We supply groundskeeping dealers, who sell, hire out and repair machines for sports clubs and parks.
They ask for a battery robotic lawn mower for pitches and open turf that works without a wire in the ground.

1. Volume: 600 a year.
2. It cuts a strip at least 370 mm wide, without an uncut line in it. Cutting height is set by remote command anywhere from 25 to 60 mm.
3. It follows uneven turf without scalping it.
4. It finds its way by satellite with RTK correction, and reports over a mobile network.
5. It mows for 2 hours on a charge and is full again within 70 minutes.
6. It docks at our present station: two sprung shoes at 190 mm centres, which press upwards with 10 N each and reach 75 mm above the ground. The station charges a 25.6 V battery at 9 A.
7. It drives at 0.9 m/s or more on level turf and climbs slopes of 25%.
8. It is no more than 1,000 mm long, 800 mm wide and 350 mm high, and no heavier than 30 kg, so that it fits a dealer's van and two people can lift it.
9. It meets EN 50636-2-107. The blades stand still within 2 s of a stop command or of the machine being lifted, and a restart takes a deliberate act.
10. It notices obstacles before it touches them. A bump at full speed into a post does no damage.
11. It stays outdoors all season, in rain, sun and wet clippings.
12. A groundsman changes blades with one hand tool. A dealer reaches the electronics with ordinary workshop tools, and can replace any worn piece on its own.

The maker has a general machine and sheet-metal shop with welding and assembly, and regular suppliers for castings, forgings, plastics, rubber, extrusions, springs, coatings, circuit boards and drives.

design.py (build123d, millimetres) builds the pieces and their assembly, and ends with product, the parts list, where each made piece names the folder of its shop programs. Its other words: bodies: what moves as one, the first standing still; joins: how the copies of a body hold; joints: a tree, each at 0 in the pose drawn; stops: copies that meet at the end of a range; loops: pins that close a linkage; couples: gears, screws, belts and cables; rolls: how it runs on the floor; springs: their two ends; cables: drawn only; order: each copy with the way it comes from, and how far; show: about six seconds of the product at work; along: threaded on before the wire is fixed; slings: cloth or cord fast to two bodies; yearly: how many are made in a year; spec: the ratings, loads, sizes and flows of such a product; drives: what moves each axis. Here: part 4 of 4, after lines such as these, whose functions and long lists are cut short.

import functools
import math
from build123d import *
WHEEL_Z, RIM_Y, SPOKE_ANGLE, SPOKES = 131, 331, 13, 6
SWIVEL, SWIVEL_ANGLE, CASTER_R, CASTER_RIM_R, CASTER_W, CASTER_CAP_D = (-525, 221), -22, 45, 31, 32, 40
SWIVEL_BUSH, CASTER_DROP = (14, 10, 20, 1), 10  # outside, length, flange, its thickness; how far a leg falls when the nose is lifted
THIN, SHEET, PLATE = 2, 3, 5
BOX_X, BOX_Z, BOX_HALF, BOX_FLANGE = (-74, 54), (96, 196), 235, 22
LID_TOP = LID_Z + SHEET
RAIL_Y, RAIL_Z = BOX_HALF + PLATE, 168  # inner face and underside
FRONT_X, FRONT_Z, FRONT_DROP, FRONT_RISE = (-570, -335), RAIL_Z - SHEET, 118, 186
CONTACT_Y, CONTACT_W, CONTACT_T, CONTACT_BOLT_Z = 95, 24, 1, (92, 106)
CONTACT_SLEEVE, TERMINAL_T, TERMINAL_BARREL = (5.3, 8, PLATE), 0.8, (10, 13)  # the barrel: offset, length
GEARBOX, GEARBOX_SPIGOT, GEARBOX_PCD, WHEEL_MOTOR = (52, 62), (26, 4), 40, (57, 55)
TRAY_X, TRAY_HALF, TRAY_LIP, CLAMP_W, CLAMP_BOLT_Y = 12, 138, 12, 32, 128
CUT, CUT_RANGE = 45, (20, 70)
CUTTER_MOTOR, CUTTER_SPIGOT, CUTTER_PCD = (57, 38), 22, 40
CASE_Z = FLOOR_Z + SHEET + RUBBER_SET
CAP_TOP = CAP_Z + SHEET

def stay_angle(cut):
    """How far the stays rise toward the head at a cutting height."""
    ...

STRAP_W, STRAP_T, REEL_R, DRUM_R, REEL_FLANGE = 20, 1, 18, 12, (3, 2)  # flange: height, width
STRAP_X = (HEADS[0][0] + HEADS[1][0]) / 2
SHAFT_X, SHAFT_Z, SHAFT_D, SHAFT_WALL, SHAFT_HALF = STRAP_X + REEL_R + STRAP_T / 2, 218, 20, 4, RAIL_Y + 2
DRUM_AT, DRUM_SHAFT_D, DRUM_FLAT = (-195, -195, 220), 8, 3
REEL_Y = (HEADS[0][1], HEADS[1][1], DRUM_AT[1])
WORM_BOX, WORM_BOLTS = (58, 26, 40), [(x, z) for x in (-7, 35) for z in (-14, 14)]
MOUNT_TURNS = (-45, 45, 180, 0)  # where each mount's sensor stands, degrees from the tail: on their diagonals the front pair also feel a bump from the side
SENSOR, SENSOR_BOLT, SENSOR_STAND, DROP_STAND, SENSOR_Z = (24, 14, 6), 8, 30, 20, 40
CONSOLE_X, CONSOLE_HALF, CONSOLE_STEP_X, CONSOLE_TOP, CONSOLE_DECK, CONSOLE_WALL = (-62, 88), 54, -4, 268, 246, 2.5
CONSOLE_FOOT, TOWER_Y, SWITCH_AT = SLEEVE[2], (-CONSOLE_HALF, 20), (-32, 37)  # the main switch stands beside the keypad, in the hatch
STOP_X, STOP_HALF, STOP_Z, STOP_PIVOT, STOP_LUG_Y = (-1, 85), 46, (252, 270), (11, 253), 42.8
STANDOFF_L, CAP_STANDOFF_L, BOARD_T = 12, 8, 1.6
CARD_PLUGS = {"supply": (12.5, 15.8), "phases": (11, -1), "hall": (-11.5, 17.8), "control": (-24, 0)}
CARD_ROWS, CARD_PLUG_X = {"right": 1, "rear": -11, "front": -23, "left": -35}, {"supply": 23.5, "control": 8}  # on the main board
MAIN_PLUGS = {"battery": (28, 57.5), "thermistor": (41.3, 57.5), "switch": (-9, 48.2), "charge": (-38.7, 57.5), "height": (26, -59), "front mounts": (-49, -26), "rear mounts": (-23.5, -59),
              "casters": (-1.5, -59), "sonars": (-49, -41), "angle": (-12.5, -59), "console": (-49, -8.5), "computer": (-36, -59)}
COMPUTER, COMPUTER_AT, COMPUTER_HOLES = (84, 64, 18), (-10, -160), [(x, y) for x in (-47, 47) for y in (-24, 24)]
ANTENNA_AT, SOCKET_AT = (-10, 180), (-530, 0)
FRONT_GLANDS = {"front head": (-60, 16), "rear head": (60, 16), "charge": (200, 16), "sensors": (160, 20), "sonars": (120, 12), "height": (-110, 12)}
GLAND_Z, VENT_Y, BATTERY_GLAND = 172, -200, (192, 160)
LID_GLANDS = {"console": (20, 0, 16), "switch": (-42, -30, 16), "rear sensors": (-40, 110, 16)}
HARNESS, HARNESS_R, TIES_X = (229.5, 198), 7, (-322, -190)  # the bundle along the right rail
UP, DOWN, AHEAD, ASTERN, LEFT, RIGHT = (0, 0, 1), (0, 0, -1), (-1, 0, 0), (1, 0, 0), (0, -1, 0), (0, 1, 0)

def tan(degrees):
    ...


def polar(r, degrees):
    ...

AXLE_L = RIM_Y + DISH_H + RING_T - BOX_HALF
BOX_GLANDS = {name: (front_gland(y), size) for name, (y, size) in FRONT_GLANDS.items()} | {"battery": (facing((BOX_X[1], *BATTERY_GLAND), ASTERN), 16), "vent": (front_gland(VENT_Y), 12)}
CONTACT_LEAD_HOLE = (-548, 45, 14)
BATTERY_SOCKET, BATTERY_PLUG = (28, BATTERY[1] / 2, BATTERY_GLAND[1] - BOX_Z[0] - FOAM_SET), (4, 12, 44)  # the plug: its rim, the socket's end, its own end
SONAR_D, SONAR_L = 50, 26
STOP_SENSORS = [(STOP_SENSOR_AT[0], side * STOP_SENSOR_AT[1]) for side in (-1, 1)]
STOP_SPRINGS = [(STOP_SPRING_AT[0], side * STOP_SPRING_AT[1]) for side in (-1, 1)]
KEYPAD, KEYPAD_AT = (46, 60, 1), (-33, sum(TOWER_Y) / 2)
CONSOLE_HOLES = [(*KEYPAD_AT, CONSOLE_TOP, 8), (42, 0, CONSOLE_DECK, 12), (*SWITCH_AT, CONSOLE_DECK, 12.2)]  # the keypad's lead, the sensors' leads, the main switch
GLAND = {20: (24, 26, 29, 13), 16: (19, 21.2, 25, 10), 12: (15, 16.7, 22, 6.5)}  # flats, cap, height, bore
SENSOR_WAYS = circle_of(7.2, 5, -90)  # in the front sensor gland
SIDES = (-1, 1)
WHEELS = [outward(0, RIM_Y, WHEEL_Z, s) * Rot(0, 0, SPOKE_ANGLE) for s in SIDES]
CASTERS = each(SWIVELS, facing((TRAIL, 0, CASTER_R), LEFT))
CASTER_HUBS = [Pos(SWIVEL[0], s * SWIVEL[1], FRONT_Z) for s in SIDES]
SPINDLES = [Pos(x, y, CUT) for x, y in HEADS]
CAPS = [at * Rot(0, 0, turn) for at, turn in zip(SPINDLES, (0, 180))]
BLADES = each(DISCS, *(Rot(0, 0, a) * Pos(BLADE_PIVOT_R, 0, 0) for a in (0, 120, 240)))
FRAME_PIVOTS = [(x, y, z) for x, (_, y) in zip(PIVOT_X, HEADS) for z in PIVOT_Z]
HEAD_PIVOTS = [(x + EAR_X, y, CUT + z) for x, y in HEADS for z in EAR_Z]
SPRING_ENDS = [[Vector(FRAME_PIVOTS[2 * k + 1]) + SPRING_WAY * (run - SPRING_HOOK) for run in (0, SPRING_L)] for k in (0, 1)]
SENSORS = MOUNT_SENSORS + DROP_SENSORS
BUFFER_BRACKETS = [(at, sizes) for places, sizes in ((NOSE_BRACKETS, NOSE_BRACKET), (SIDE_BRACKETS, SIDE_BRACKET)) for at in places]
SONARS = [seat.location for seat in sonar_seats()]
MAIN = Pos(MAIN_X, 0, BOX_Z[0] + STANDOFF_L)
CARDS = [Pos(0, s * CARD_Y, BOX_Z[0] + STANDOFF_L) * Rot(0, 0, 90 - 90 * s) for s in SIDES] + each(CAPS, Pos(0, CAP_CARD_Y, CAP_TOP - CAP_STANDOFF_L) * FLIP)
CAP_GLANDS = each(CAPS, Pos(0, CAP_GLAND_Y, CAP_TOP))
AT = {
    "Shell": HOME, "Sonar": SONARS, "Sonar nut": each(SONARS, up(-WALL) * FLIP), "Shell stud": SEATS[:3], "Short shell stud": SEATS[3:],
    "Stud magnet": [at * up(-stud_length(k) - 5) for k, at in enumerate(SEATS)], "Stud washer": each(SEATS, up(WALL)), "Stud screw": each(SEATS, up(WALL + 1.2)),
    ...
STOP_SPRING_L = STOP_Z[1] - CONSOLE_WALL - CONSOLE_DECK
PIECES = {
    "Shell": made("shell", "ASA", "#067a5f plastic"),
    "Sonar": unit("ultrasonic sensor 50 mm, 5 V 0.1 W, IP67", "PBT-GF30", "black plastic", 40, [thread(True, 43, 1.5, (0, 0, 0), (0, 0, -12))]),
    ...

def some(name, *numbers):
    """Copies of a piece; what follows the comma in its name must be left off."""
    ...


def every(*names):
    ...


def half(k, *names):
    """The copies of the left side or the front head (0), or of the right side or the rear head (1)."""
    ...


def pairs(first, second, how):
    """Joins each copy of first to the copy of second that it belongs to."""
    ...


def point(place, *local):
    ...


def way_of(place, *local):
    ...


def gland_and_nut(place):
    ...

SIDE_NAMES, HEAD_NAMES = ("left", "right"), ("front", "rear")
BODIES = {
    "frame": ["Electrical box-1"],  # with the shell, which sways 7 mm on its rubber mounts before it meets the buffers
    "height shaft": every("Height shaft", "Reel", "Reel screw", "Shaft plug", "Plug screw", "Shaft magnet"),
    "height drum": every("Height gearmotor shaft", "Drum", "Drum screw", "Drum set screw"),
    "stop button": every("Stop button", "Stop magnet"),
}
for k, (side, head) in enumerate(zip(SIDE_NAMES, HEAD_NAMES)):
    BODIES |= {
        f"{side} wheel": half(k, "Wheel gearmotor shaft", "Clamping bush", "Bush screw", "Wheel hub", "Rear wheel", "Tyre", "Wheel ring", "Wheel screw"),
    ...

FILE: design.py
JOINS = [
    *pairs("Motor support", "Electrical box", "weld"),  # TIG fillets from outside, tight all round
    # Self-clinching nuts, studs and stand-offs
    *pairs("Lid nut", "Electrical box", "press"), *pairs("Tray nut", "Electrical box", "press"), *pairs("Box stand-off", "Electrical box", "press"), *pairs("Rail nut", "Motor support", "press"),
    *pairs("Lid stand-off", "Box lid", "press"), *pairs("Cap stand-off", "Head cap", "press"), *pairs("Front plate nut", "Front plate", "press"), *pairs("Insulator nut", "Front plate", "press"),
    *pairs("Bracket nut", "Head bracket", "press"), *pairs("Support nut", every("Left shaft support", "Right shaft support"), "press"), *pairs("Mount stud", every("Front plate", "Box lid"), "press"),
    *pairs("Buffer bracket nut", every("Nose bracket", "Side bracket"), "press"), *pairs("Sensor nut", every("Mount bracket", "Drop sensor bracket"), "press"),
    *pairs("Console nut", "Box lid", "press"), *pairs("Battery clamp nut", "Battery tray", "press"), *pairs("Strap clamp nut", "Head cap", "press"),
    # Bushes, plugs, seals, bearings and pins
    *pairs("Shaft bush", every("Left shaft support", "Right shaft support"), "press"), *pairs("Rail plug", every("Left rail", "Right rail"), "press"), *pairs("Lip seal", "Seal plate", "press"),
    *pairs("Swivel bush", "Caster hub", "press"), *pairs("Caster bearing outer ring", "Caster wheel", "press"), *pairs("Disc bearing outer ring", "Free disc", "press"),
    *pairs("Collar pin", "Caster collar", "press"), *pairs("Stop pin", "Console", "press"), *pairs("Push-on washer", "Stop pin", "press"),
    *pairs("Blade insert", "Blade disc", "press"),  # knurled and melted in
    *pairs("Clamping bush", "Wheel gearmotor shaft", "clamp"), *pairs("Clamping bush", "Wheel hub", "clamp"),  # its screws run along the slit and draw two cones together
    *pairs("Caster magnet", "Caster leg", "glue"), *pairs("Shaft magnet", ["Shaft plug-2"], "glue"),
    *pairs("Stud magnet", every("Shell stud", "Short shell stud"), "glue"), *pairs("Stop magnet", "Stop button", "glue"), *pairs("Keypad", "Console", "glue"),
    *pairs("Battery pad", every("Battery tray", "Battery clamp"), "glue"),  # self-adhesive foam
    *pairs(every("Shell stud", "Short shell stud"), "Shell mount", "snap"), *pairs("Grommet", "Front plate", "snap"), *pairs("Cable tie", "Right rail", "tie"),
    *pairs("Tyre", "Rear wheel", "snap"), *pairs("Caster tyre", "Caster wheel", "snap"),  # stretched over the rim's bead
]


def hinge(name, on, moves, at, axis, **more):
    return {"name": name, "type": "hinge", "on": on, "moves": moves, "at": list(at), "axis": list(axis), **more}


FLOAT = [round(stay_angle(cut) - stay_angle(CUT), 1) for cut in CUT_RANGE]
FLOAT_RATIO = (FLOAT[1] - FLOAT[0]) / math.degrees((CUT_RANGE[1] - CUT_RANGE[0]) / (REEL_R + STRAP_T / 2))
DRUM_RATIO = (DRUM_R + STRAP_T / 2) / (REEL_R + STRAP_T / 2)
DRUM_TURN = [round(a / FLOAT_RATIO / DRUM_RATIO) for a in FLOAT]
STOP_TURN = round(math.degrees(math.atan((STOP_Z[0] - CONSOLE_DECK) / (STOP_X[1] - STOP_PIVOT[0]))), 1)
JOINTS = [
    hinge("height drum", "frame", "height drum", DRUM_AT, RIGHT, range=DRUM_TURN),
    hinge("height shaft", "frame", "height shaft", (SHAFT_X, 0, SHAFT_Z), RIGHT),
    hinge("stop", "frame", "stop button", (STOP_PIVOT[0], 0, STOP_PIVOT[1]), RIGHT, range=[0, STOP_TURN]),
]
for k, (side, head) in enumerate(zip(SIDE_NAMES, HEAD_NAMES)):
    JOINTS += [
        hinge(f"{side} wheel", "frame", f"{side} wheel", point(WHEELS[k]), LEFT),
        hinge(f"{side} swivel", "frame", f"{side} caster", point(CASTER_HUBS[k]), UP, type="turn-slide", range=[-CASTER_DROP, 0]),
        hinge(f"{side} caster wheel", f"{side} caster", f"{side} caster wheel", point(CASTERS[k]), way_of(CASTERS[k])),
        hinge(f"{head} float", "frame", f"{head} upper stay", FRAME_PIVOTS[2 * k + 1], LEFT, range=FLOAT),
        hinge(f"{head} lower stay", "frame", f"{head} lower stay", FRAME_PIVOTS[2 * k], LEFT),
        hinge(f"{head} head pivot", f"{head} upper stay", f"{head} head", HEAD_PIVOTS[2 * k + 1], LEFT),
        hinge(f"{head} spindle", f"{head} head", f"{head} disc", point(SPINDLES[k]), UP),
        hinge(f"{head} free disc", f"{head} disc", f"{head} free disc", point(SPINDLES[k]), UP),
        *(hinge(f"{head} blade {n + 1}", f"{head} disc", f"{head} blade {n + 1}", point(BLADES[3 * k + n]), UP) for n in range(3)),
    ]


def put(what, way=None, travel=30, **more):
    step = {"put": every(what) if isinstance(what, str) and what in AT else [what] if isinstance(what, str) else what, **more}
    return {**step, "from": list(way), "travel": travel} if way else step


def along(what, travel=30, sign=1):
    """Steps that put copies in along their own z, one step for each direction."""
    steps = {}
    for copy in every(what) if isinstance(what, str) else what:
        name, _, number = copy.rpartition("-")
        steps.setdefault(tuple(round(sign * v, 5) + 0 for v in way_of(AT[name.partition(",")[0]][int(number) - 1])), []).append(copy)
    return [put(group, way, travel) for way, group in steps.items()]


def group(name, *steps):
    return {"group": name, "steps": list(steps)}


def bearing(name, number, way):
    return put(some(f"{name} outer ring", number) + some(f"{name} inner ring", number), way)


def glands(*places):
    bodies, nuts = zip(*map(gland_and_nut, places))
    return [*along(bodies), *along(nuts, 10)]


def drive_steps(k):
    out, back = (0, SIDES[k], 0), (0, -SIDES[k], 0)
    return [
        put(half(k, "Wheel gearmotor", "Wheel gearmotor shaft"), path=[[0, -SIDES[k] * (AXLE_L + 3), 0], [0, 0, 110]]), put(half(k, "Gearmotor screw"), out), put(half(k, "Seal gasket"), out, 100),
        group(f"seal {k}", put(half(k, "Seal plate")), put(half(k, "Lip seal"), back)), put(f"@seal {k}", out, 100), put(half(k, "Seal plate screw"), out),
    ]


def wheel_steps(k):
    out, back = (0, SIDES[k], 0), (0, -SIDES[k], 0)
    return [
        group(f"wheel {k}", put(half(k, "Rear wheel")), put(half(k, "Tyre"), out, 70), put(half(k, "Wheel hub"), back, 50), put(half(k, "Wheel ring"), out), put(half(k, "Wheel screw"), out)),
        put(f"@wheel {k}", out, 70), put(half(k, "Clamping bush"), out, 45), put(half(k, "Bush screw"), out),
    ]


def sensor_steps(number, bracket):
    two = (2 * number - 1, 2 * number)
    return group(f"sensor {number}", put(bracket), *along(some("Sensor nut", *two), 10), *along(some("Lift and collision sensor", number), 10), *along(some("Sensor screw", *two), 12))


def buffer_steps(number, bracket):
    two = (2 * number - 1, 2 * number)
    return [
        group(f"buffer {number}", put(bracket), *along(some("Buffer bracket nut", *two), 10), *along(some("Buffer", number)), *along(some("Buffer screw", number), 40), *along(some("Buffer nut", number), 15)),
        put(f"@buffer {number}", way_of(BUFFER_BRACKETS[number - 1][0])), *along(some("Buffer bracket screw", *two), 15),
    ]


def caster_steps(k):
    out, back, collars, pins, bushes = way_of(CASTERS[k]), way_of(CASTERS[k], *DOWN), half(k, "Caster collar"), half(k, "Collar pin"), half(k, "Swivel bush")
    return [
        group(f"caster wheel {k}", put(half(k, "Caster wheel")), put(half(k, "Caster tyre"), out, 40), bearing("Caster bearing", 2 * k + 1, back), put(half(k, "Bearing spacer"), out), bearing("Caster bearing", 2 * k + 2, out)),
        group(f"swivel {k}", put(half(k, "Caster hub")), *along(bushes)),
        group(f"caster {k}", put(half(k, "Caster leg")), put(half(k, "Caster magnet"), UP), *along(collars[:2], 90, -1), *along(pins[:2], 18), put(f"@caster wheel {k}", out, 35), put(half(k, "Caster cap"), out),
              put(half(k, "Caster cap screw"), out), put(f"@swivel {k}", UP, 80), put(collars[2], UP), *along(pins[2:], 18)),
        put(f"@caster {k}", DOWN, 60), sensor_steps(5 + k, half(k, "Drop sensor bracket")), put(f"@sensor {5 + k}", UP, 50), put(half(k, "Caster hub screw"), UP),
    ]

def head_steps(k):
    head, gaskets = HEAD_NAMES[k], half(k, "Head gasket")
    return [
        group(f"{head} cap", put(half(k, "Head cap")), put(half(k, "Cap stand-off"), UP), put(half(k, "Strap clamp nut"), DOWN), *glands(f"{head} cap"), put(some("Drive card", 3 + k), DOWN), put(half(k, "Card screw"), DOWN)),
        group(f"{head} blades", put(half(k, "Blade disc")), *(put(half(k, name), DOWN) for name in ("Blade insert", "Blade", "Blade bush", "Blade screw"))),
        group(f"{head} free disc", put(half(k, "Free disc")), bearing("Disc bearing", k + 1, DOWN)),
        group(f"{head} bracket", put(half(k, "Head bracket")), put(half(k, "Bracket nut"), DOWN, 70)),
        group(f"{head} head", put(half(k, "Head floor")), put(half(k, "Motor gasket"), UP), put(half(k, "Cutter motor", "Cutter motor shaft"), UP), put(half(k, "Cutter motor screw"), DOWN),
              put(gaskets[0], UP, 45), put(half(k, "Head case"), UP, 45), put(half(k, "Floor screw"), DOWN),
              put(half(k, "Stay"), AHEAD), put(some("Stay shaft", 5 + 2 * k, 6 + 2 * k), LEFT, 70), *along(half(k, "Head pivot screw"), 15),
              put(gaskets[1], UP), put(f"@{head} cap", UP, 40), put(half(k, "Cap screw"), UP), put(half(k, "Disc hub"), DOWN),
              put(f"@{head} blades", DOWN), put(half(k, "Disc screw"), DOWN), put(f"@{head} free disc", DOWN), *(put(half(k, name), DOWN, 35) for name in ("Nose washer", "Nose screw", "Dome", "Dome screw")),
              *along(half(k, "Hub set screw"), 15), put(f"@{head} bracket", AHEAD, 50), put(some("Stay shaft", 1 + 2 * k, 2 + 2 * k), LEFT, 70), *along(half(k, "Frame pivot screw"), 15),
              put(half(k, "Balance spring"), in_place="opened")),
        put(f"@{head} head", DOWN, 160), put(half(k, "Bracket screw"), UP),
    ]


def mount_steps(k):
    two = (2 * k + 1, 2 * k + 2)
    return [
        sensor_steps(k + 1, some("Mount bracket", k + 1)), put(some("Shell mount", k + 1), UP), put(some("Mount sleeve", *two), UP), put(f"@sensor {k + 1}", UP, 60), put(some("Mount nut", *two), UP),
    ]


ORDER = [
    put("Electrical box"), put("Lid nut", DOWN, 10), put("Tray nut", UP, 110), put("Box stand-off", DOWN),
    *(group(f"{side} end", put(half(k, "Motor support")), *along(half(k, "Rail nut"), 10)) for k, side in enumerate(SIDE_NAMES)), put("@left end", LEFT), put("@right end", RIGHT),
    *glands(*BOX_GLANDS), *drive_steps(0), *drive_steps(1),
    put(some("Drive card", 1, 2), UP, 100), put("Main board", UP, 100), put("Board screw", UP, 100),
    group("tray", put("Battery tray"), put("Battery clamp nut", DOWN), put("Battery pad-1", UP)), put("@tray", DOWN), put("Tray screw", DOWN),
    put("Left rail", LEFT), put("Right rail", RIGHT), *along("Rail screw"), *along("Rail plug"),
    group("front", put("Front plate"), put("Front plate nut", DOWN), put(half(0, "Mount stud"), DOWN), put("Insulator nut", ASTERN), put("Grommet", UP, 10),
          *(put(name, AHEAD) for name in ("Contact insulator", "Insulator washer", "Insulator screw", "Contact sleeve", "Charging contact", "Contact screw")),
          *(put(name, ASTERN) for name in ("Ring terminal", "Contact washer", "Contact nut")), put("Grip", AHEAD), put("Grip screw", ASTERN), put("Sonar socket", DOWN), put("Socket nut", UP),
          *(step for k, bracket in enumerate(every("Nose bracket", "Side bracket")) for step in buffer_steps(k + 1, bracket))),
    put("@front", DOWN, 50), put("Front plate screw", UP, 45), *caster_steps(0), *caster_steps(1), *head_steps(0), *head_steps(1),
    group("left support", put("Left shaft support"), put(half(0, "Support nut"), RIGHT), put("Shaft bush-1", LEFT), put(every("Height gearmotor", "Height gearmotor shaft"), RIGHT), put("Height gearmotor screw", LEFT),
          put("Drum", RIGHT), *along("Drum set screw", 15)),
    group("right support", put("Right shaft support"), put(half(1, "Support nut"), LEFT), put("Shaft bush-2", RIGHT)),
    group("height drive", put("Height shaft"), put("Reel-1", LEFT, 170), put("Reel-2", RIGHT, 170), put("Reel-3", LEFT, 70), put("@left support", LEFT, 75), put("@right support", RIGHT), *along("Shaft plug"), put("Plug screw", UP, 18), put("Shaft magnet", RIGHT),
          put("Angle sensor", RIGHT), put("Angle sensor screw", RIGHT)),
    put(every("Front lift strap", "Rear lift strap"), UP, 60), put("Strap clamp", UP, 100), put("Strap clamp screw", UP, 100),
    put("@height drive", UP, 80), *along("Support screw"), put("Drive strap", in_place="wound"), *along("Reel screw", 18), *along("Drum screw", 10), put("Cable tie", in_place="tied"),
    group("console", put("Console"), put("Main switch", DOWN, 40), put("Switch nut", UP), put("Keypad", UP), put("Stop sensor", UP), put("Stop sensor screw", UP), put("Stop spring", UP),
          group("stop button", put("Stop button"), put("Stop magnet", DOWN)), put("@stop button", UP), put("Stop pin", LEFT, 105), *along("Push-on washer", 10)),
    group("lid", put("Box lid"), put("Lid stand-off", UP), put(half(1, "Mount stud"), DOWN), put("Console nut", DOWN), *glands(*LID_GLANDS), put("Antenna", UP), put("Antenna nut", DOWN),
          put("Computer and radio module", DOWN), put("Computer screw", DOWN),
          put("@console", UP, 40), *(put(name, UP) for name in ("Console sleeve", "Console washer", "Console screw"))),
    put("Lid gasket", UP), put("Lid sleeve", UP), put("@lid", UP, 50), put("Lid screw", UP), *(step for k in range(4) for step in mount_steps(k)), *wheel_steps(0), *wheel_steps(1),
    group("battery", put("Battery clamp"), put("Battery pad-2", DOWN, 90), put("Battery", DOWN, 90)), put("@battery", path=[[0, 0, TRAY_LIP + 1], [100, 0, 0]]), put("Battery clamp screw", UP),
    put("Battery plug", RIGHT), put("Sonar plug", UP),
    group("shell", put("Shell"), *along("Sonar", 35), *along("Sonar nut", 25), *along(every("Shell stud", "Short shell stud"), 30, -1), *along("Stud magnet", 10, -1), *along("Stud washer"), *along("Stud screw")),
    put("@shell", UP, 260),
]


def lead(d, *corners, finish="black rubber", on="frame", then=()):
    """A cable on one body through corners, which it rounds at 3.5 diameters; then: its further points on other bodies."""
    corners = [Vector(corner) for corner in corners]
    ways = [(b - a).normalized() for a, b in zip(corners, corners[1:])]
    points = [(corners[0], ways[0])]
    for corner, before, after in zip(corners[1:], ways, ways[1:]):
        back = 3.5 * d * tan(before.get_angle(after) / 2)
        points += [(corner - before * back, before), (corner + after * back, after)]
    points.append((corners[-1], ways[-1]))
    through = [(on, *entry) for entry in points] + list(then)
    return {"d": d, "finish": finish, "through": [[body, [round(v, 2) for v in at], [round(v, 3) for v in way]] for body, at, way in through]}


def plug(board, at, rise, aside=0, kind="PH"):
    """The top of a plug on a board, and a corner above it."""
    return [point(board, at[0] + aside, at[1], z) for z in (PLUG_TOP[kind], PLUG_TOP["PH"] + rise)]


def out_front(name, d, aside=0, lift=0):
    """Corners on both sides of a gland in the box's front wall."""
    return [(BOX_X[0] + run, FRONT_GLANDS[name][0] + aside, GLAND_Z + lift) for run in (10 + 4 * d, -27 - 4 * d)]


def along_rail(angle=None):
    """The harness runs ahead beside the right rail, under the height shaft; angle gives a lead's place round the middle one."""
    aside, lift = (0, 0) if angle is None else polar(HARNESS_R - 2, angle)
    return [(x, HARNESS[0] + aside, HARNESS[1] + lift) for x in (-172, -370)]


def out_sensors(way):
    aside, down = SENSOR_WAYS[way]
    return out_front("sensors", 3, aside, -down)


def service_loop(x, y, z, apart=0):
    """A bight between two values of x that reaches to y, so that the lid can be raised with its leads on."""
    return [(x[0] + apart, y + apart, z), (x[1] - apart, y + apart, z)]


def strap_line(y, centre, r):
    return centre[0], y, centre[1] + r + STRAP_T / 2


PLUG_TOP, PLUG_KIND = {"PH": 10, "VH": 18.1, "XT": 14}, {"supply": "VH", "phases": "VH", "control": "PH", "hall": "PH"}  # where a lead meets its contacts, from a board's back
LOOP_Z, GREEN = 238, "#3c9a4a rubber"
TO_GLAND = GLAND_Z - BOX_Z[0] - STANDOFF_L - PLUG_TOP["PH"]
CONSOLE_GLAND, SWITCH_GLAND, REAR_GLAND = (LID_GLANDS[name][:2] for name in ("console", "switch", "rear sensors"))
SENSOR_LEADS = [point(at, side * SENSOR[0] / 2, 0, SENSOR[2] / 2) for at in SENSORS for side in SIDES if Vector(way_of(at, side, 0, 0)).dot(Vector(2, 1)) > 0]  # astern, or else to the right
SWITCH_Z, MOTOR_TOP = CONSOLE_DECK - CONSOLE_WALL - 10, CASE_Z + CUTTER_MOTOR[1]
BATTERY_OUT = point(AT["Battery plug"][0], 0, 0, BATTERY_PLUG[2])
MOTOR_END = (DRUM_AT[0] + WORM_BOX[0] + 35, SHEET - RAIL_Y + 16, DRUM_AT[2] + 2)
CABLES = [
    lead(STRAP_T, strap_line(REEL_Y[2], DRUM_AT[::2], DRUM_R), Vector(strap_line(REEL_Y[2], DRUM_AT[::2], DRUM_R)) + AHEAD, finish="black fabric", on="height drum",
         then=[("height shaft", strap_line(REEL_Y[2], (SHAFT_X, SHAFT_Z), REEL_R), AHEAD)]),
    *(lead(STRAP_T, (STRAP_X, y, SHAFT_Z), (STRAP_X, y, SHAFT_Z - 1), finish="dark green fabric", on="height shaft", then=[(f"{head} head", (STRAP_X, y, CUT + CAP_TOP + 5), DOWN)]) for head, y in zip(HEAD_NAMES, REEL_Y)),
    # Battery, 2 x 2.5 mm2 with a pair for its thermistor; main switch; charging contacts
    lead(8, BATTERY_OUT, (BATTERY_OUT[0], *BATTERY_GLAND), (24, *BATTERY_GLAND), (-12, 105, 176), *plug(MAIN, MAIN_PLUGS["battery"], 55, kind="XT")[::-1]),
    lead(2, *plug(MAIN, MAIN_PLUGS["battery"], 26, -3, "XT"), *plug(MAIN, MAIN_PLUGS["thermistor"], 26)[::-1], finish="grey rubber"),
    *(lead(3.5, *plug(MAIN, MAIN_PLUGS["switch"], 34, 3.6 * s, "XT"), *service_loop((10, -52), -105, 152, -2 * s), *((SWITCH_GLAND[0] + 2 * s, SWITCH_GLAND[1], z) for z in (164, 250)),
           *((SWITCH_AT[0] + 5 * s, SWITCH_AT[1] - y, SWITCH_Z) for y in (24, 8)), finish="red rubber") for s in SIDES),
    *(lead(3.5, *plug(MAIN, MAIN_PLUGS["charge"], TO_GLAND + 2 * s, 2.5 * s, "XT"), *out_front("charge", 3.5, 0, 2 * s), *along_rail(30 * s), (-470, CONTACT_LEAD_HOLE[1] + 2 * s, HARNESS[1]),
           *((CONTACT_LEAD_HOLE[0], CONTACT_LEAD_HOLE[1] + 2 * s, z) for z in (HARNESS[1], CONTACT_BOLT_Z[1])), *(point(at, TERMINAL_BARREL[0], 0, TERMINAL_BARREL[1] + run) for run in (12, 0)), finish=colour)
      for s, at, colour in zip(SIDES, AT["Ring terminal"], ("black rubber", "red rubber"))),
    # Height motor and its angle encoder
    lead(5, *plug(MAIN, MAIN_PLUGS["height"], TO_GLAND), *out_front("height", 5), (-121, -120, 222), (-70, -170, 222), (-70, *MOTOR_END[1:]), MOTOR_END),
    lead(3, *plug(MAIN, MAIN_PLUGS["angle"], 66), *out_sensors(0), (-200, RAIL_Y + 10, SHAFT_Z), (SHAFT_X + 19, RAIL_Y + 10, SHAFT_Z), finish="grey rubber"),
    # Lift and collision sensors, at the front mounts, the casters and the rear mounts
    *(lead(3, *plug(MAIN, MAIN_PLUGS["front mounts"], TO_GLAND, 1.5 * s), *out_sensors(way), *along_rail(angle), bend, Vector(end) + polar(25, -turn), end, finish="grey rubber")
      for s, way, angle, bend, turn, end in zip(SIDES, (3, 4), (210, 150), ((-440, 60, 210), (-440, 162, 212)), MOUNT_TURNS, SENSOR_LEADS)),
    *(lead(3, *plug(MAIN, MAIN_PLUGS["casters"], TO_GLAND, 1.5 * s), *out_sensors(way), *along_rail(angle), *bends, Vector(end) + (40, 0, 0), end, finish="grey rubber")
      for s, way, angle, bends, end in zip(SIDES, (2, 1), (270, 90), ([(-455, 180, 184)], []), SENSOR_LEADS[4:])),
    *(lead(3, *plug(MAIN, MAIN_PLUGS["rear mounts"], 64, -2 * s), *service_loop((-59, -30), 175, 182, -2 * s), *((REAR_GLAND[0] + 2 * s, REAR_GLAND[1], z) for z in (182, end[2])),
           (end[0], REAR_GLAND[1], end[2]), end, finish="grey rubber") for s, end in zip(SIDES, SENSOR_LEADS[2:4])),
    # Sonars, through the plug that frees the shell; their leads let its nose be raised to reach the plug, and are too short to hang down to the discs
    lead(5, *plug(MAIN, MAIN_PLUGS["sonars"], TO_GLAND), *out_front("sonars", 5), *along_rail(), (-440, 110, HARNESS[1]), (-440, 70, 132), (*SOCKET_AT, 132), (*SOCKET_AT, FRONT_Z - 12)),
    *(lead(3, *((SOCKET_AT[0], 2 * s, z) for z in (RAIL_Z + 30, 222)), (-470, 30 * s, 228), (-400, 110 * s, 236), (-360, 125 * s, 238), (-360, 158 * s, 246),
           point(at, 0, 0, -SONAR_L - 20), point(at, 0, 0, -SONAR_L)) for s, at in zip(SIDES, SONARS)),
    # Keypad and the stop button's two sensors
    lead(2, *plug(MAIN, MAIN_PLUGS["console"], 68), *service_loop((-59, 18), -80, 186), *((CONSOLE_GLAND[0] - 2, 0, z) for z in (186, LOOP_Z)),
         *((*KEYPAD_AT, z) for z in (LOOP_Z, CONSOLE_TOP)), finish="grey rubber"),
    *(lead(1.6, *plug(MAIN, MAIN_PLUGS["console"], 64, 2 * s), *service_loop((-59, 22), -80, 182, 2 * s), *((CONSOLE_GLAND[0] + 1.5, 2 * s, z) for z in (182, 236)),
           *((CONSOLE_HOLES[1][0], 2 * s, z) for z in (236, CONSOLE_DECK + 4)), (x - SENSOR[1] / 2, y - 3 * s, CONSOLE_DECK + 4), finish="grey rubber") for s, (x, y) in zip(SIDES, STOP_SENSORS)),
    # Computer and antenna
    lead(4, *plug(MAIN, MAIN_PLUGS["computer"], 40), *service_loop((-46, -16), 10, 158), (-16, -65, 158), *((-16, COMPUTER_AT[1] + COMPUTER[1] / 2 + run, 178) for run in (30, 0)), finish="grey rubber"),
    *(lead(3, *((ANTENNA_AT[0] + dx, ANTENNA_AT[1], z) for z in (LID_TOP - 10, 180)), (dx - 12, 140, 184), (2 * dx - 12, COMPUTER_AT[1] + COMPUTER[1] / 2, 186)) for dx in (-4, 0, 4)),
]
for k, (s, side, head) in enumerate(zip(SIDES, SIDE_NAMES, HEAD_NAMES)):
    card, outlet = CARDS[k], (s * (BOX_HALF - GEARBOX[1] - WHEEL_MOTOR[1] + 6), WHEEL_Z + WHEEL_MOTOR[0] / 2 + 3)
    CABLES += [lead(d, *plug(MAIN, (CARD_PLUG_X[use], CARD_ROWS[side]), rise, kind=PLUG_KIND[use]), *plug(card, CARD_PLUGS[use], rise, kind=PLUG_KIND[use])[::-1], finish=colour)
               for use, d, rise, colour in (("supply", 4, 24, "red rubber"), ("control", 3.5, 28, "grey rubber"))]
    CABLES += [lead(d, *plug(card, CARD_PLUGS[use], 44, kind=PLUG_KIND[use]), (x * s, *outlet)) for use, d, x in (("phases", 4.5, 4), ("hall", 3, -4))]
    # One sheathed cable to each head, 2 x 0.75 and 7 x 0.14 mm2, in a loop that lets it float
    card, gland_at, body = CARDS[2 + k], CAP_GLANDS[k], f"{head} head"
    y, inner = FRONT_GLANDS[body][0], point(gland_at, 0, 0, -10)
    CABLES.append(lead(6.5, *plug(MAIN, (sum(CARD_PLUG_X.values()) / 2, CARD_ROWS[head]), TO_GLAND, kind="VH"), *out_front(body, 6.5), (-135, y, LOOP_Z), (SHAFT_X - 20 if k == 0 else -160, y, LOOP_Z), finish=GREEN,
                       then=[(body, point(gland_at, 0, 0, GLAND[16][2]), DOWN), (body, inner, DOWN)]))
    CABLES += [lead(1.8, inner, point(gland_at, 0, 0, -CAP_STANDOFF_L - PLUG_TOP["PH"] - 15), *plug(card, CARD_PLUGS[use], 15, kind=PLUG_KIND[use])[::-1], on=body, finish=colour)
               for use, colour in (("supply", "red rubber"), ("control", "grey rubber"))]
    # The motor's leads hang in a bight on each side of it, long enough to be plugged in with the cap off
    for use, way in (("phases", 1), ("hall", -1)):
        bight = [(34.5, -12, MOTOR_TOP + 3), (34.5, -12, CASE_Z + 6), (34.5, 12, CASE_Z + 6), (34.5, 12, MOTOR_TOP + 8), (15, 12, MOTOR_TOP + 8), (15, 12, MOTOR_TOP)]
        CABLES.append(lead(1.8, *plug(card, CARD_PLUGS[use], 15, kind=PLUG_KIND[use]), *(point(CAPS[k], way * x, y, z) for x, y, z in bight), on=body))

product = {
    "name": "Belrobotics BM-850 GPS-RTK robotic lawn mower",
    "yearly": 600,
    "pieces": PIECES,
    "bodies": BODIES,
    "joins": JOINS,
    "joints": JOINTS,
    "loops": [{"between": [f"{head} lower stay", f"{head} head"], "at": list(HEAD_PIVOTS[2 * k]), "axis": list(LEFT)} for k, head in enumerate(HEAD_NAMES)],
    # The straps only pull: each head hangs on its own and rides up over a bump. Their ratio to the stays' angle is the mean over the range
    "couples": [
        {"follows": "height shaft", "drive": "height drum", "ratio": DRUM_RATIO, "cable": True},
        *({"follows": f"{head} head pivot", "drive": "height shaft", "ratio": -FLOAT_RATIO, "cable": True} for head in HEAD_NAMES),
    ],
    "slings": [["Front lift strap-1", "height shaft", "front head"], ["Rear lift strap-1", "height shaft", "rear head"], ["Drive strap-1", "height shaft", "height drum"]],
    "stops": [
        *({"joint": "stop", "at": at, "between": ["Stop button-1", "Console-1"]} for at in (0, STOP_TURN)),
        *({"joint": f"{side} swivel.slide", "at": at, "between": [half(k, "Caster collar")[collar], half(k, "Swivel bush")[bush]]} for k, side in enumerate(SIDE_NAMES) for at, collar, bush in ((0, 0, 0), (-CASTER_DROP, 2, 1))),
    ],
    "springs": [
        *({"copy": f"Balance spring-{k + 1}", "from": ["frame", list(a)], "to": [f"{HEAD_NAMES[k]} head", list(b)]} for k, (a, b) in enumerate(SPRING_ENDS)),
        *({"copy": f"Stop spring-{k + 1}", "from": ["frame", [*p, CONSOLE_DECK]], "to": ["stop button", [*p, CONSOLE_DECK + STOP_SPRING_L]]} for k, p in enumerate(STOP_SPRINGS)),
    ],
    "drives": [
        *({"joint": f"{side} wheel", "by": half(k, "Wheel gearmotor", "Wheel gearmotor shaft"), "rated": 7, "peak": 18, "speed": 440} for k, side in enumerate(SIDE_NAMES)),
        *({"joint": f"{head} spindle", "by": half(k, "Cutter motor", "Cutter motor shaft"), "rated": 0.16, "peak": 0.45, "speed": 18000} for k, head in enumerate(HEAD_NAMES)),
        {"joint": "height drum", "by": every("Height gearmotor", "Height gearmotor shaft"), "rated": 1.5, "peak": 4, "speed": 60},
    ],
    "rolls": {"along": list(AHEAD), "wheels": [*([f"{side} wheel", f"Tyre-{k + 1}"] for k, side in enumerate(SIDE_NAMES)), *([f"{side} caster wheel", f"Caster tyre-{k + 1}"] for k, side in enumerate(SIDE_NAMES))]},
    # Rails:
    #   PACK, 25.6 V, 30 A: from the battery through F1 and the shunt of gauge U11. The charging contacts feed it with 9 A through F2 and the ideal diode U12, ahead of the main switch:
    #     a flat or switched-off mower charges, and the contacts are dead off the station. The pack's thermistor: J20.
    #   VBAT, 25.6 V, 30 A: PACK through the main switch, by J2.
    #   VMOT, 25.6 V, 13 A and 34 A peak: VBAT through the 40 A relays K1 and K2 in series, with nothing across K2. Each stop sensor clears a latch (U13, U14) that holds one relay in,
    #     so the stop button cuts every drive until the start key is pressed. The controller reads both latches and the node between the relays.
    #     K1 drops at once and K2 about three seconds later: meanwhile 68 ohms across K1 keep the cards awake, and they short the windings, which stops the blades within 2 s.
    #     On lift or tilt the controller brakes them the same way, and then drops both relays. Once K2 has dropped, its break contact loads VMOT with 1 ohm, which slows the wheels without power.
    #     K1 closes last, after the cards are charged through the 68 ohms.
    #   5 V, 3 A: step-down converter U2, for computer, sonars, sensors and buzzer. 3.3 V, 1 A: U3, for controller U1, gauge, latches and tilt sensor U5.
    # Drivers and inputs, on the main board; each card has its own enable and brake line and limits at 10 A:
    #   wheel motors, 3.5 A and 9.5 A peak: drive cards 1 and 2, by J7 and J4 (10 A fuses) and J11 and J8; phase and Hall leads from card to motor
    #   cutter motors, 2.5 A and 7 A peak: drive cards 3 and 4 in the heads, by J6 and J5 (10 A fuses) and J10 and J9, in the green cables
    #   height motor, 0.3 A and 1 A peak: bridge U4, by J12; its angle encoder: J16
    #   sensors at the mounts, whose three axes tell a bump from a lifted shell: J13 and J14; at the casters, whose legs drop when the mower is lifted: J21
    #   sonars: J15; stop sensors, keypad and status lamp: J17; computer: J18, with a coaxial lead each for GNSS, Wi-Fi and 4G; buzzer BZ1 warns before the blades start
    # Leads are threaded through their glands with their contacts crimped on, and these are then clicked into their housings.
    "cables": CABLES,
    "order": ORDER,
    "show": [
        {"move": {"height drum": DRUM_TURN[1], "left swivel.turn": -SWIVEL_ANGLE, "right swivel.turn": -SWIVEL_ANGLE}, "seconds": 1},
        {"move": {"roll": 500, "front spindle": -1440, "rear spindle": -1440, "height drum": DRUM_TURN[0]}, "seconds": 2.5, "steady": True},
        {"move": {"roll": 1000, "front spindle": -2880, "rear spindle": -2880}, "seconds": 2, "steady": True},
        {"move": {"stop": STOP_TURN}, "seconds": 0.5},
    ],
    "spec": {"size": [870, 700, 320], "grams": 25000, "volts": 25.6, "watts": 110, "run_hours": 2, "use": "outdoor"},
}
